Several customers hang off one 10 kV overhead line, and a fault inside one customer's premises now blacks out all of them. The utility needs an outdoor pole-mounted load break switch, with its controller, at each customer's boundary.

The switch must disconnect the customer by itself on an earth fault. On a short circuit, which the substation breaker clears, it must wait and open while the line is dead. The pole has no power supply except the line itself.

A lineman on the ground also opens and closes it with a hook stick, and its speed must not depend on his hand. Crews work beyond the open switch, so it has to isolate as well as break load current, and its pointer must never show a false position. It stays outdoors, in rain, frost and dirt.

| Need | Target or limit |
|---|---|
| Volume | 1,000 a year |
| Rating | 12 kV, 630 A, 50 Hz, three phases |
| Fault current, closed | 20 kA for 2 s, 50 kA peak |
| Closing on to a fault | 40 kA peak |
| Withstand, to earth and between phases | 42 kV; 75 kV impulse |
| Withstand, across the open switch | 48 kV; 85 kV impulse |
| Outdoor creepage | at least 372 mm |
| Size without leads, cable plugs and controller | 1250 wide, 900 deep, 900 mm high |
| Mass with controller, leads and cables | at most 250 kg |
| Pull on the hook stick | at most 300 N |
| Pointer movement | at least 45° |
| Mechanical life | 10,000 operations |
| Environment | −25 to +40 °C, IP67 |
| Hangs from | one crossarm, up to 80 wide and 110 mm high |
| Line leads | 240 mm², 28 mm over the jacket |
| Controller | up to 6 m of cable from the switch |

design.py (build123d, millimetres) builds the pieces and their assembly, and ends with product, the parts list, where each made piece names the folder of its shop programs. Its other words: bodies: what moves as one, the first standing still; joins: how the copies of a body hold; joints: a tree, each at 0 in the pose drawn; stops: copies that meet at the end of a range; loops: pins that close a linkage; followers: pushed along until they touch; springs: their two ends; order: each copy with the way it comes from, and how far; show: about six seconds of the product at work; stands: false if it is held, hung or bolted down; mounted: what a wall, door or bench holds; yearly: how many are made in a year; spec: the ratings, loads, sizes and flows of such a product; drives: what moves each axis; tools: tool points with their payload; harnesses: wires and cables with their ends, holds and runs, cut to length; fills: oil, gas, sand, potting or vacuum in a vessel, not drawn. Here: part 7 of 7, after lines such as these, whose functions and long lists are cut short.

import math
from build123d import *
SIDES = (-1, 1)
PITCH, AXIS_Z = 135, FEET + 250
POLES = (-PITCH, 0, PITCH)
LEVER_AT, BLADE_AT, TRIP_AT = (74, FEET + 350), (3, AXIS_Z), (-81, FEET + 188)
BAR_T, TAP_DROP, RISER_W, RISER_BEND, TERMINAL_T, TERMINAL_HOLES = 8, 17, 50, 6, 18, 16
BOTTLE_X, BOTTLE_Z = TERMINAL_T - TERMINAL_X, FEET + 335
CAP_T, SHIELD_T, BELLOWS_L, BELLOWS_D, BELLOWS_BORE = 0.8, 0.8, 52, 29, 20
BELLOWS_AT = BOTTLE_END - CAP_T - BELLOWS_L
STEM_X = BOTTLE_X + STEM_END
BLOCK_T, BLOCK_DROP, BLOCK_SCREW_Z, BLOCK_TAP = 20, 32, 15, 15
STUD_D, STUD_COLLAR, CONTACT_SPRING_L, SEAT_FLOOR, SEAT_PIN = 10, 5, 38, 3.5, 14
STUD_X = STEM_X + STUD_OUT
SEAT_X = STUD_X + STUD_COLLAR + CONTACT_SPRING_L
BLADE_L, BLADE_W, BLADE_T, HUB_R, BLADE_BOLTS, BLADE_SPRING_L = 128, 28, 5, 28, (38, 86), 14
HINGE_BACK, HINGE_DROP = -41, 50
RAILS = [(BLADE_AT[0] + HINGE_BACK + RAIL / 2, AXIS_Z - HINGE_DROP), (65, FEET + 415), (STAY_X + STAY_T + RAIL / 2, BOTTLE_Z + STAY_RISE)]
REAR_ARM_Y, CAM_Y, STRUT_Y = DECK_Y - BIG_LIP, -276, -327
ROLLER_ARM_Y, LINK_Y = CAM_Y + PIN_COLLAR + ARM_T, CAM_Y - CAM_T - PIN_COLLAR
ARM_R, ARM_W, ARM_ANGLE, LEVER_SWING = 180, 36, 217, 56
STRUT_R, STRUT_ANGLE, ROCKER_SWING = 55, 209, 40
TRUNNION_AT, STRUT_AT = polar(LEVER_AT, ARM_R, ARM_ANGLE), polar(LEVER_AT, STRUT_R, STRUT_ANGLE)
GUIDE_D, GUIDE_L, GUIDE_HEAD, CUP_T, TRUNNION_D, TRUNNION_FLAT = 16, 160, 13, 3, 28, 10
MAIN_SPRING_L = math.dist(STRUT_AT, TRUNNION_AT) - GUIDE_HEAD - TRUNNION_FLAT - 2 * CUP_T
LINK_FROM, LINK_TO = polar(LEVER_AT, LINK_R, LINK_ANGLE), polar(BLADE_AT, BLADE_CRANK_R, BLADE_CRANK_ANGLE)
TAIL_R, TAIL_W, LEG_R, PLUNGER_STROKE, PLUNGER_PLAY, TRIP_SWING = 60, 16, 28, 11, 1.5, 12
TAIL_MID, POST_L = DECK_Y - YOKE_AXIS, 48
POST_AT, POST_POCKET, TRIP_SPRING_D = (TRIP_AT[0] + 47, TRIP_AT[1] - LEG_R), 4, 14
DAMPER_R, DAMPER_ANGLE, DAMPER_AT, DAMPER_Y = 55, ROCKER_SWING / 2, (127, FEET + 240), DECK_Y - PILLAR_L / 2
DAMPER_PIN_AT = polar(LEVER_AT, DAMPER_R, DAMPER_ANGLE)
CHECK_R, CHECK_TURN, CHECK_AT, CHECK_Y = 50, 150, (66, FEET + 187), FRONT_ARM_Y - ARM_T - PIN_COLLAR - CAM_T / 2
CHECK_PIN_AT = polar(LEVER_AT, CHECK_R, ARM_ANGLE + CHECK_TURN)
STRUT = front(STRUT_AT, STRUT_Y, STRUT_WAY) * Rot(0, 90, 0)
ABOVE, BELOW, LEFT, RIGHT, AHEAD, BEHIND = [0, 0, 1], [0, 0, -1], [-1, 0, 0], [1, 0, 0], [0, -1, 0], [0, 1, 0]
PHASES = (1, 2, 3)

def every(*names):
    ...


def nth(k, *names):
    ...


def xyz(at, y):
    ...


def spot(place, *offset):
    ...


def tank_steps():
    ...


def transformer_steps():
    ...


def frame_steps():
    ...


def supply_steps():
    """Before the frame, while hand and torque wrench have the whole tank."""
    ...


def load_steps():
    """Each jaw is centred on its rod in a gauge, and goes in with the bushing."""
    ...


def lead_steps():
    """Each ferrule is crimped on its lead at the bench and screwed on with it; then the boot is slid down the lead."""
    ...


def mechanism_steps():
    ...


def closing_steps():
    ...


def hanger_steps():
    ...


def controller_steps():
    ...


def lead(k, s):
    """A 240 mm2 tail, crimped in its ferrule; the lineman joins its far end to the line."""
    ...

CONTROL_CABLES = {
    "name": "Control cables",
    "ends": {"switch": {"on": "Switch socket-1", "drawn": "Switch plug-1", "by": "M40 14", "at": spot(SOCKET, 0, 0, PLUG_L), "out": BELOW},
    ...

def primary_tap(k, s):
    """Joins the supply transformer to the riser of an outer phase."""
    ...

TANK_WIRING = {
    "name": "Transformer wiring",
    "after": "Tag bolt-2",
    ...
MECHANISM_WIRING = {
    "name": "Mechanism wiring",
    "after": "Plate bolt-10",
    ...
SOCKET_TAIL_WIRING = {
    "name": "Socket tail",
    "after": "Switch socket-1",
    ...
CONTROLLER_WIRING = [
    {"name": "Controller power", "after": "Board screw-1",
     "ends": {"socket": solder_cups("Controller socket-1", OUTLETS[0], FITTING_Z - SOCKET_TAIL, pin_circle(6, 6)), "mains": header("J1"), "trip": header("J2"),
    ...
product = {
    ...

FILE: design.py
    "loops": [
        {"between": ["strut", "rocker"], "at": xyz(STRUT_AT, STRUT_Y), "axis": AHEAD},
        {"between": ["piston", "rocker"], "at": xyz(DAMPER_PIN_AT, DAMPER_Y), "axis": AHEAD},
        {"between": ["lever damper rod", "lever"], "at": xyz(CHECK_PIN_AT, CHECK_Y), "axis": AHEAD},
        {"between": ["link", "blades"], "at": xyz(LINK_TO, LINK_Y), "axis": AHEAD},
    ],
    "followers": [
        {"joint": "trip", "between": ["Trip tail-1", "Push rod-1"], "toward": -1},
        {"joint": "cranks", "between": ["Roller-1", "Rocker cam-1"], "toward": 1},  # the contact springs push for the wipe only; then ramp and pins pull cranks and rods open
        *[{"joint": f"rod {k}", "between": nth(k, "Insulating rod", "Pole crank"), "toward": 1} for k in PHASES],
        *[{"joint": f"stem {k}", "between": nth(k, "Drive stud", "Spring seat"), "toward": -1} for k in PHASES],
        {"joint": "auxiliary", "between": ["Auxiliary lever-1", "Switch cam-1"], "toward": 1},
    ],
    "springs": [
        {"copy": "Main spring-1", "from": ["strut", spot(STRUT, 0, 0, GUIDE_HEAD + CUP_T)], "to": ["trunnion", spot(STRUT, 0, 0, GUIDE_HEAD + CUP_T + MAIN_SPRING_L)]},
        {"copy": "Trip spring-1", "from": ["tank", [POST_AT[0] - POST_POCKET, TAIL_MID, POST_AT[1]]], "to": ["trip", [TRIP_AT[0] + TAIL_W / 2, TAIL_MID, POST_AT[1]]]},
        *[entry for k, y in zip(PHASES, POLES) for entry in (  # bellows and foil links only flex with the stems
            {"copy": f"Contact spring-{k}", "from": [f"stem {k}", [STUD_X + STUD_COLLAR, y, BOTTLE_Z]], "to": [f"rod {k}", [SEAT_X, y, BOTTLE_Z]]},
            {"copy": f"Bellows-{k}", "from": ["tank", [BOTTLE_X + BELLOWS_AT + BELLOWS_L, y, BOTTLE_Z]], "to": [f"stem {k}", [BOTTLE_X + BELLOWS_AT, y, BOTTLE_Z]]},
            {"copy": f"Foil link-{k}", "from": ["tank", [BLADE_AT[0] + HINGE_BACK - BAR_T, y, RAILS[0][1]]], "to": [f"stem {k}", [STEM_X - BLOCK_T / 2, y, BOTTLE_Z - BLOCK_DROP]]})],
    ],
    "drives": [{"joint": "plunger", "by": every("Solenoid yoke", "Solenoid plunger"), "rated": 80, "peak": 120, "speed": 500, "brake": False}],  # hot and cold, for a pulse of 0.2 s at most; the trip spring returns it
    "tools": [{"on": "Blade-2", "at": [BLADE_AT[0] + BLADE_L, 0, AXIS_Z], "payload_kg": 0}],
    "fills": [{"in": "Tank shell-1", "of": "SF6 gas", "litres": 100}, {"in": "Damper body-1", "of": "silicone oil", "litres": 0.0217},  # leaves the oil 7 % of room to swell
              *[{"in": copy, "of": "vacuum", "litres": 0.1} for copy in every("Ceramic")]],
    "harnesses": [*[lead(k, SIDES[k > 3]) for k in range(1, 7)], primary_tap(1, -1), primary_tap(2, 1), TANK_WIRING, MECHANISM_WIRING, SOCKET_TAIL_WIRING, CONTROL_CABLES, *CONTROLLER_WIRING],
    "stands": False,
    "mounted": ["Hanger channel-1", "Controller base-1"],  # the crossarm is gripped between clevis cheeks and clamp plates; the controller hangs by its lug
    "order": tank_steps() + transformer_steps() + supply_steps() + frame_steps() + load_steps() + mechanism_steps() + closing_steps() + lead_steps() + hanger_steps() + controller_steps(),
    "show": [
        {"move": {"plunger": PLUNGER_STROKE}, "seconds": 0.5},
        {"move": {"rocker": -ROCKER_SWING, "lever": 0}, "seconds": 0.8},
        {"move": {"rocker": -ROCKER_SWING, "lever": -LEVER_SWING}, "seconds": 1.6},
        {"move": {"rocker": 0, "lever": -LEVER_SWING}, "seconds": 0.8},
        {"move": {"plunger": 0}, "seconds": 0.4},
        {"move": {"rocker": 0, "lever": 0}, "seconds": 1.6},
    ],
    "spec": {
        "volts": 12000, "amps": 630, "hz": 50, "ka": 20, "bil_kv": 75, "watts_lost": 180, "ip": "IP67",
        "grams": 211000,
        "loads": [{"joint": "lever", "newtons": 250}],
        "mates": [["Earth bolt-1", "stud M12"]],
        "swap": {"pull": ABOVE, "grip": "Lifting bracket-1", "release": "swing bolts", "live": False, "tools": True},
    },
}
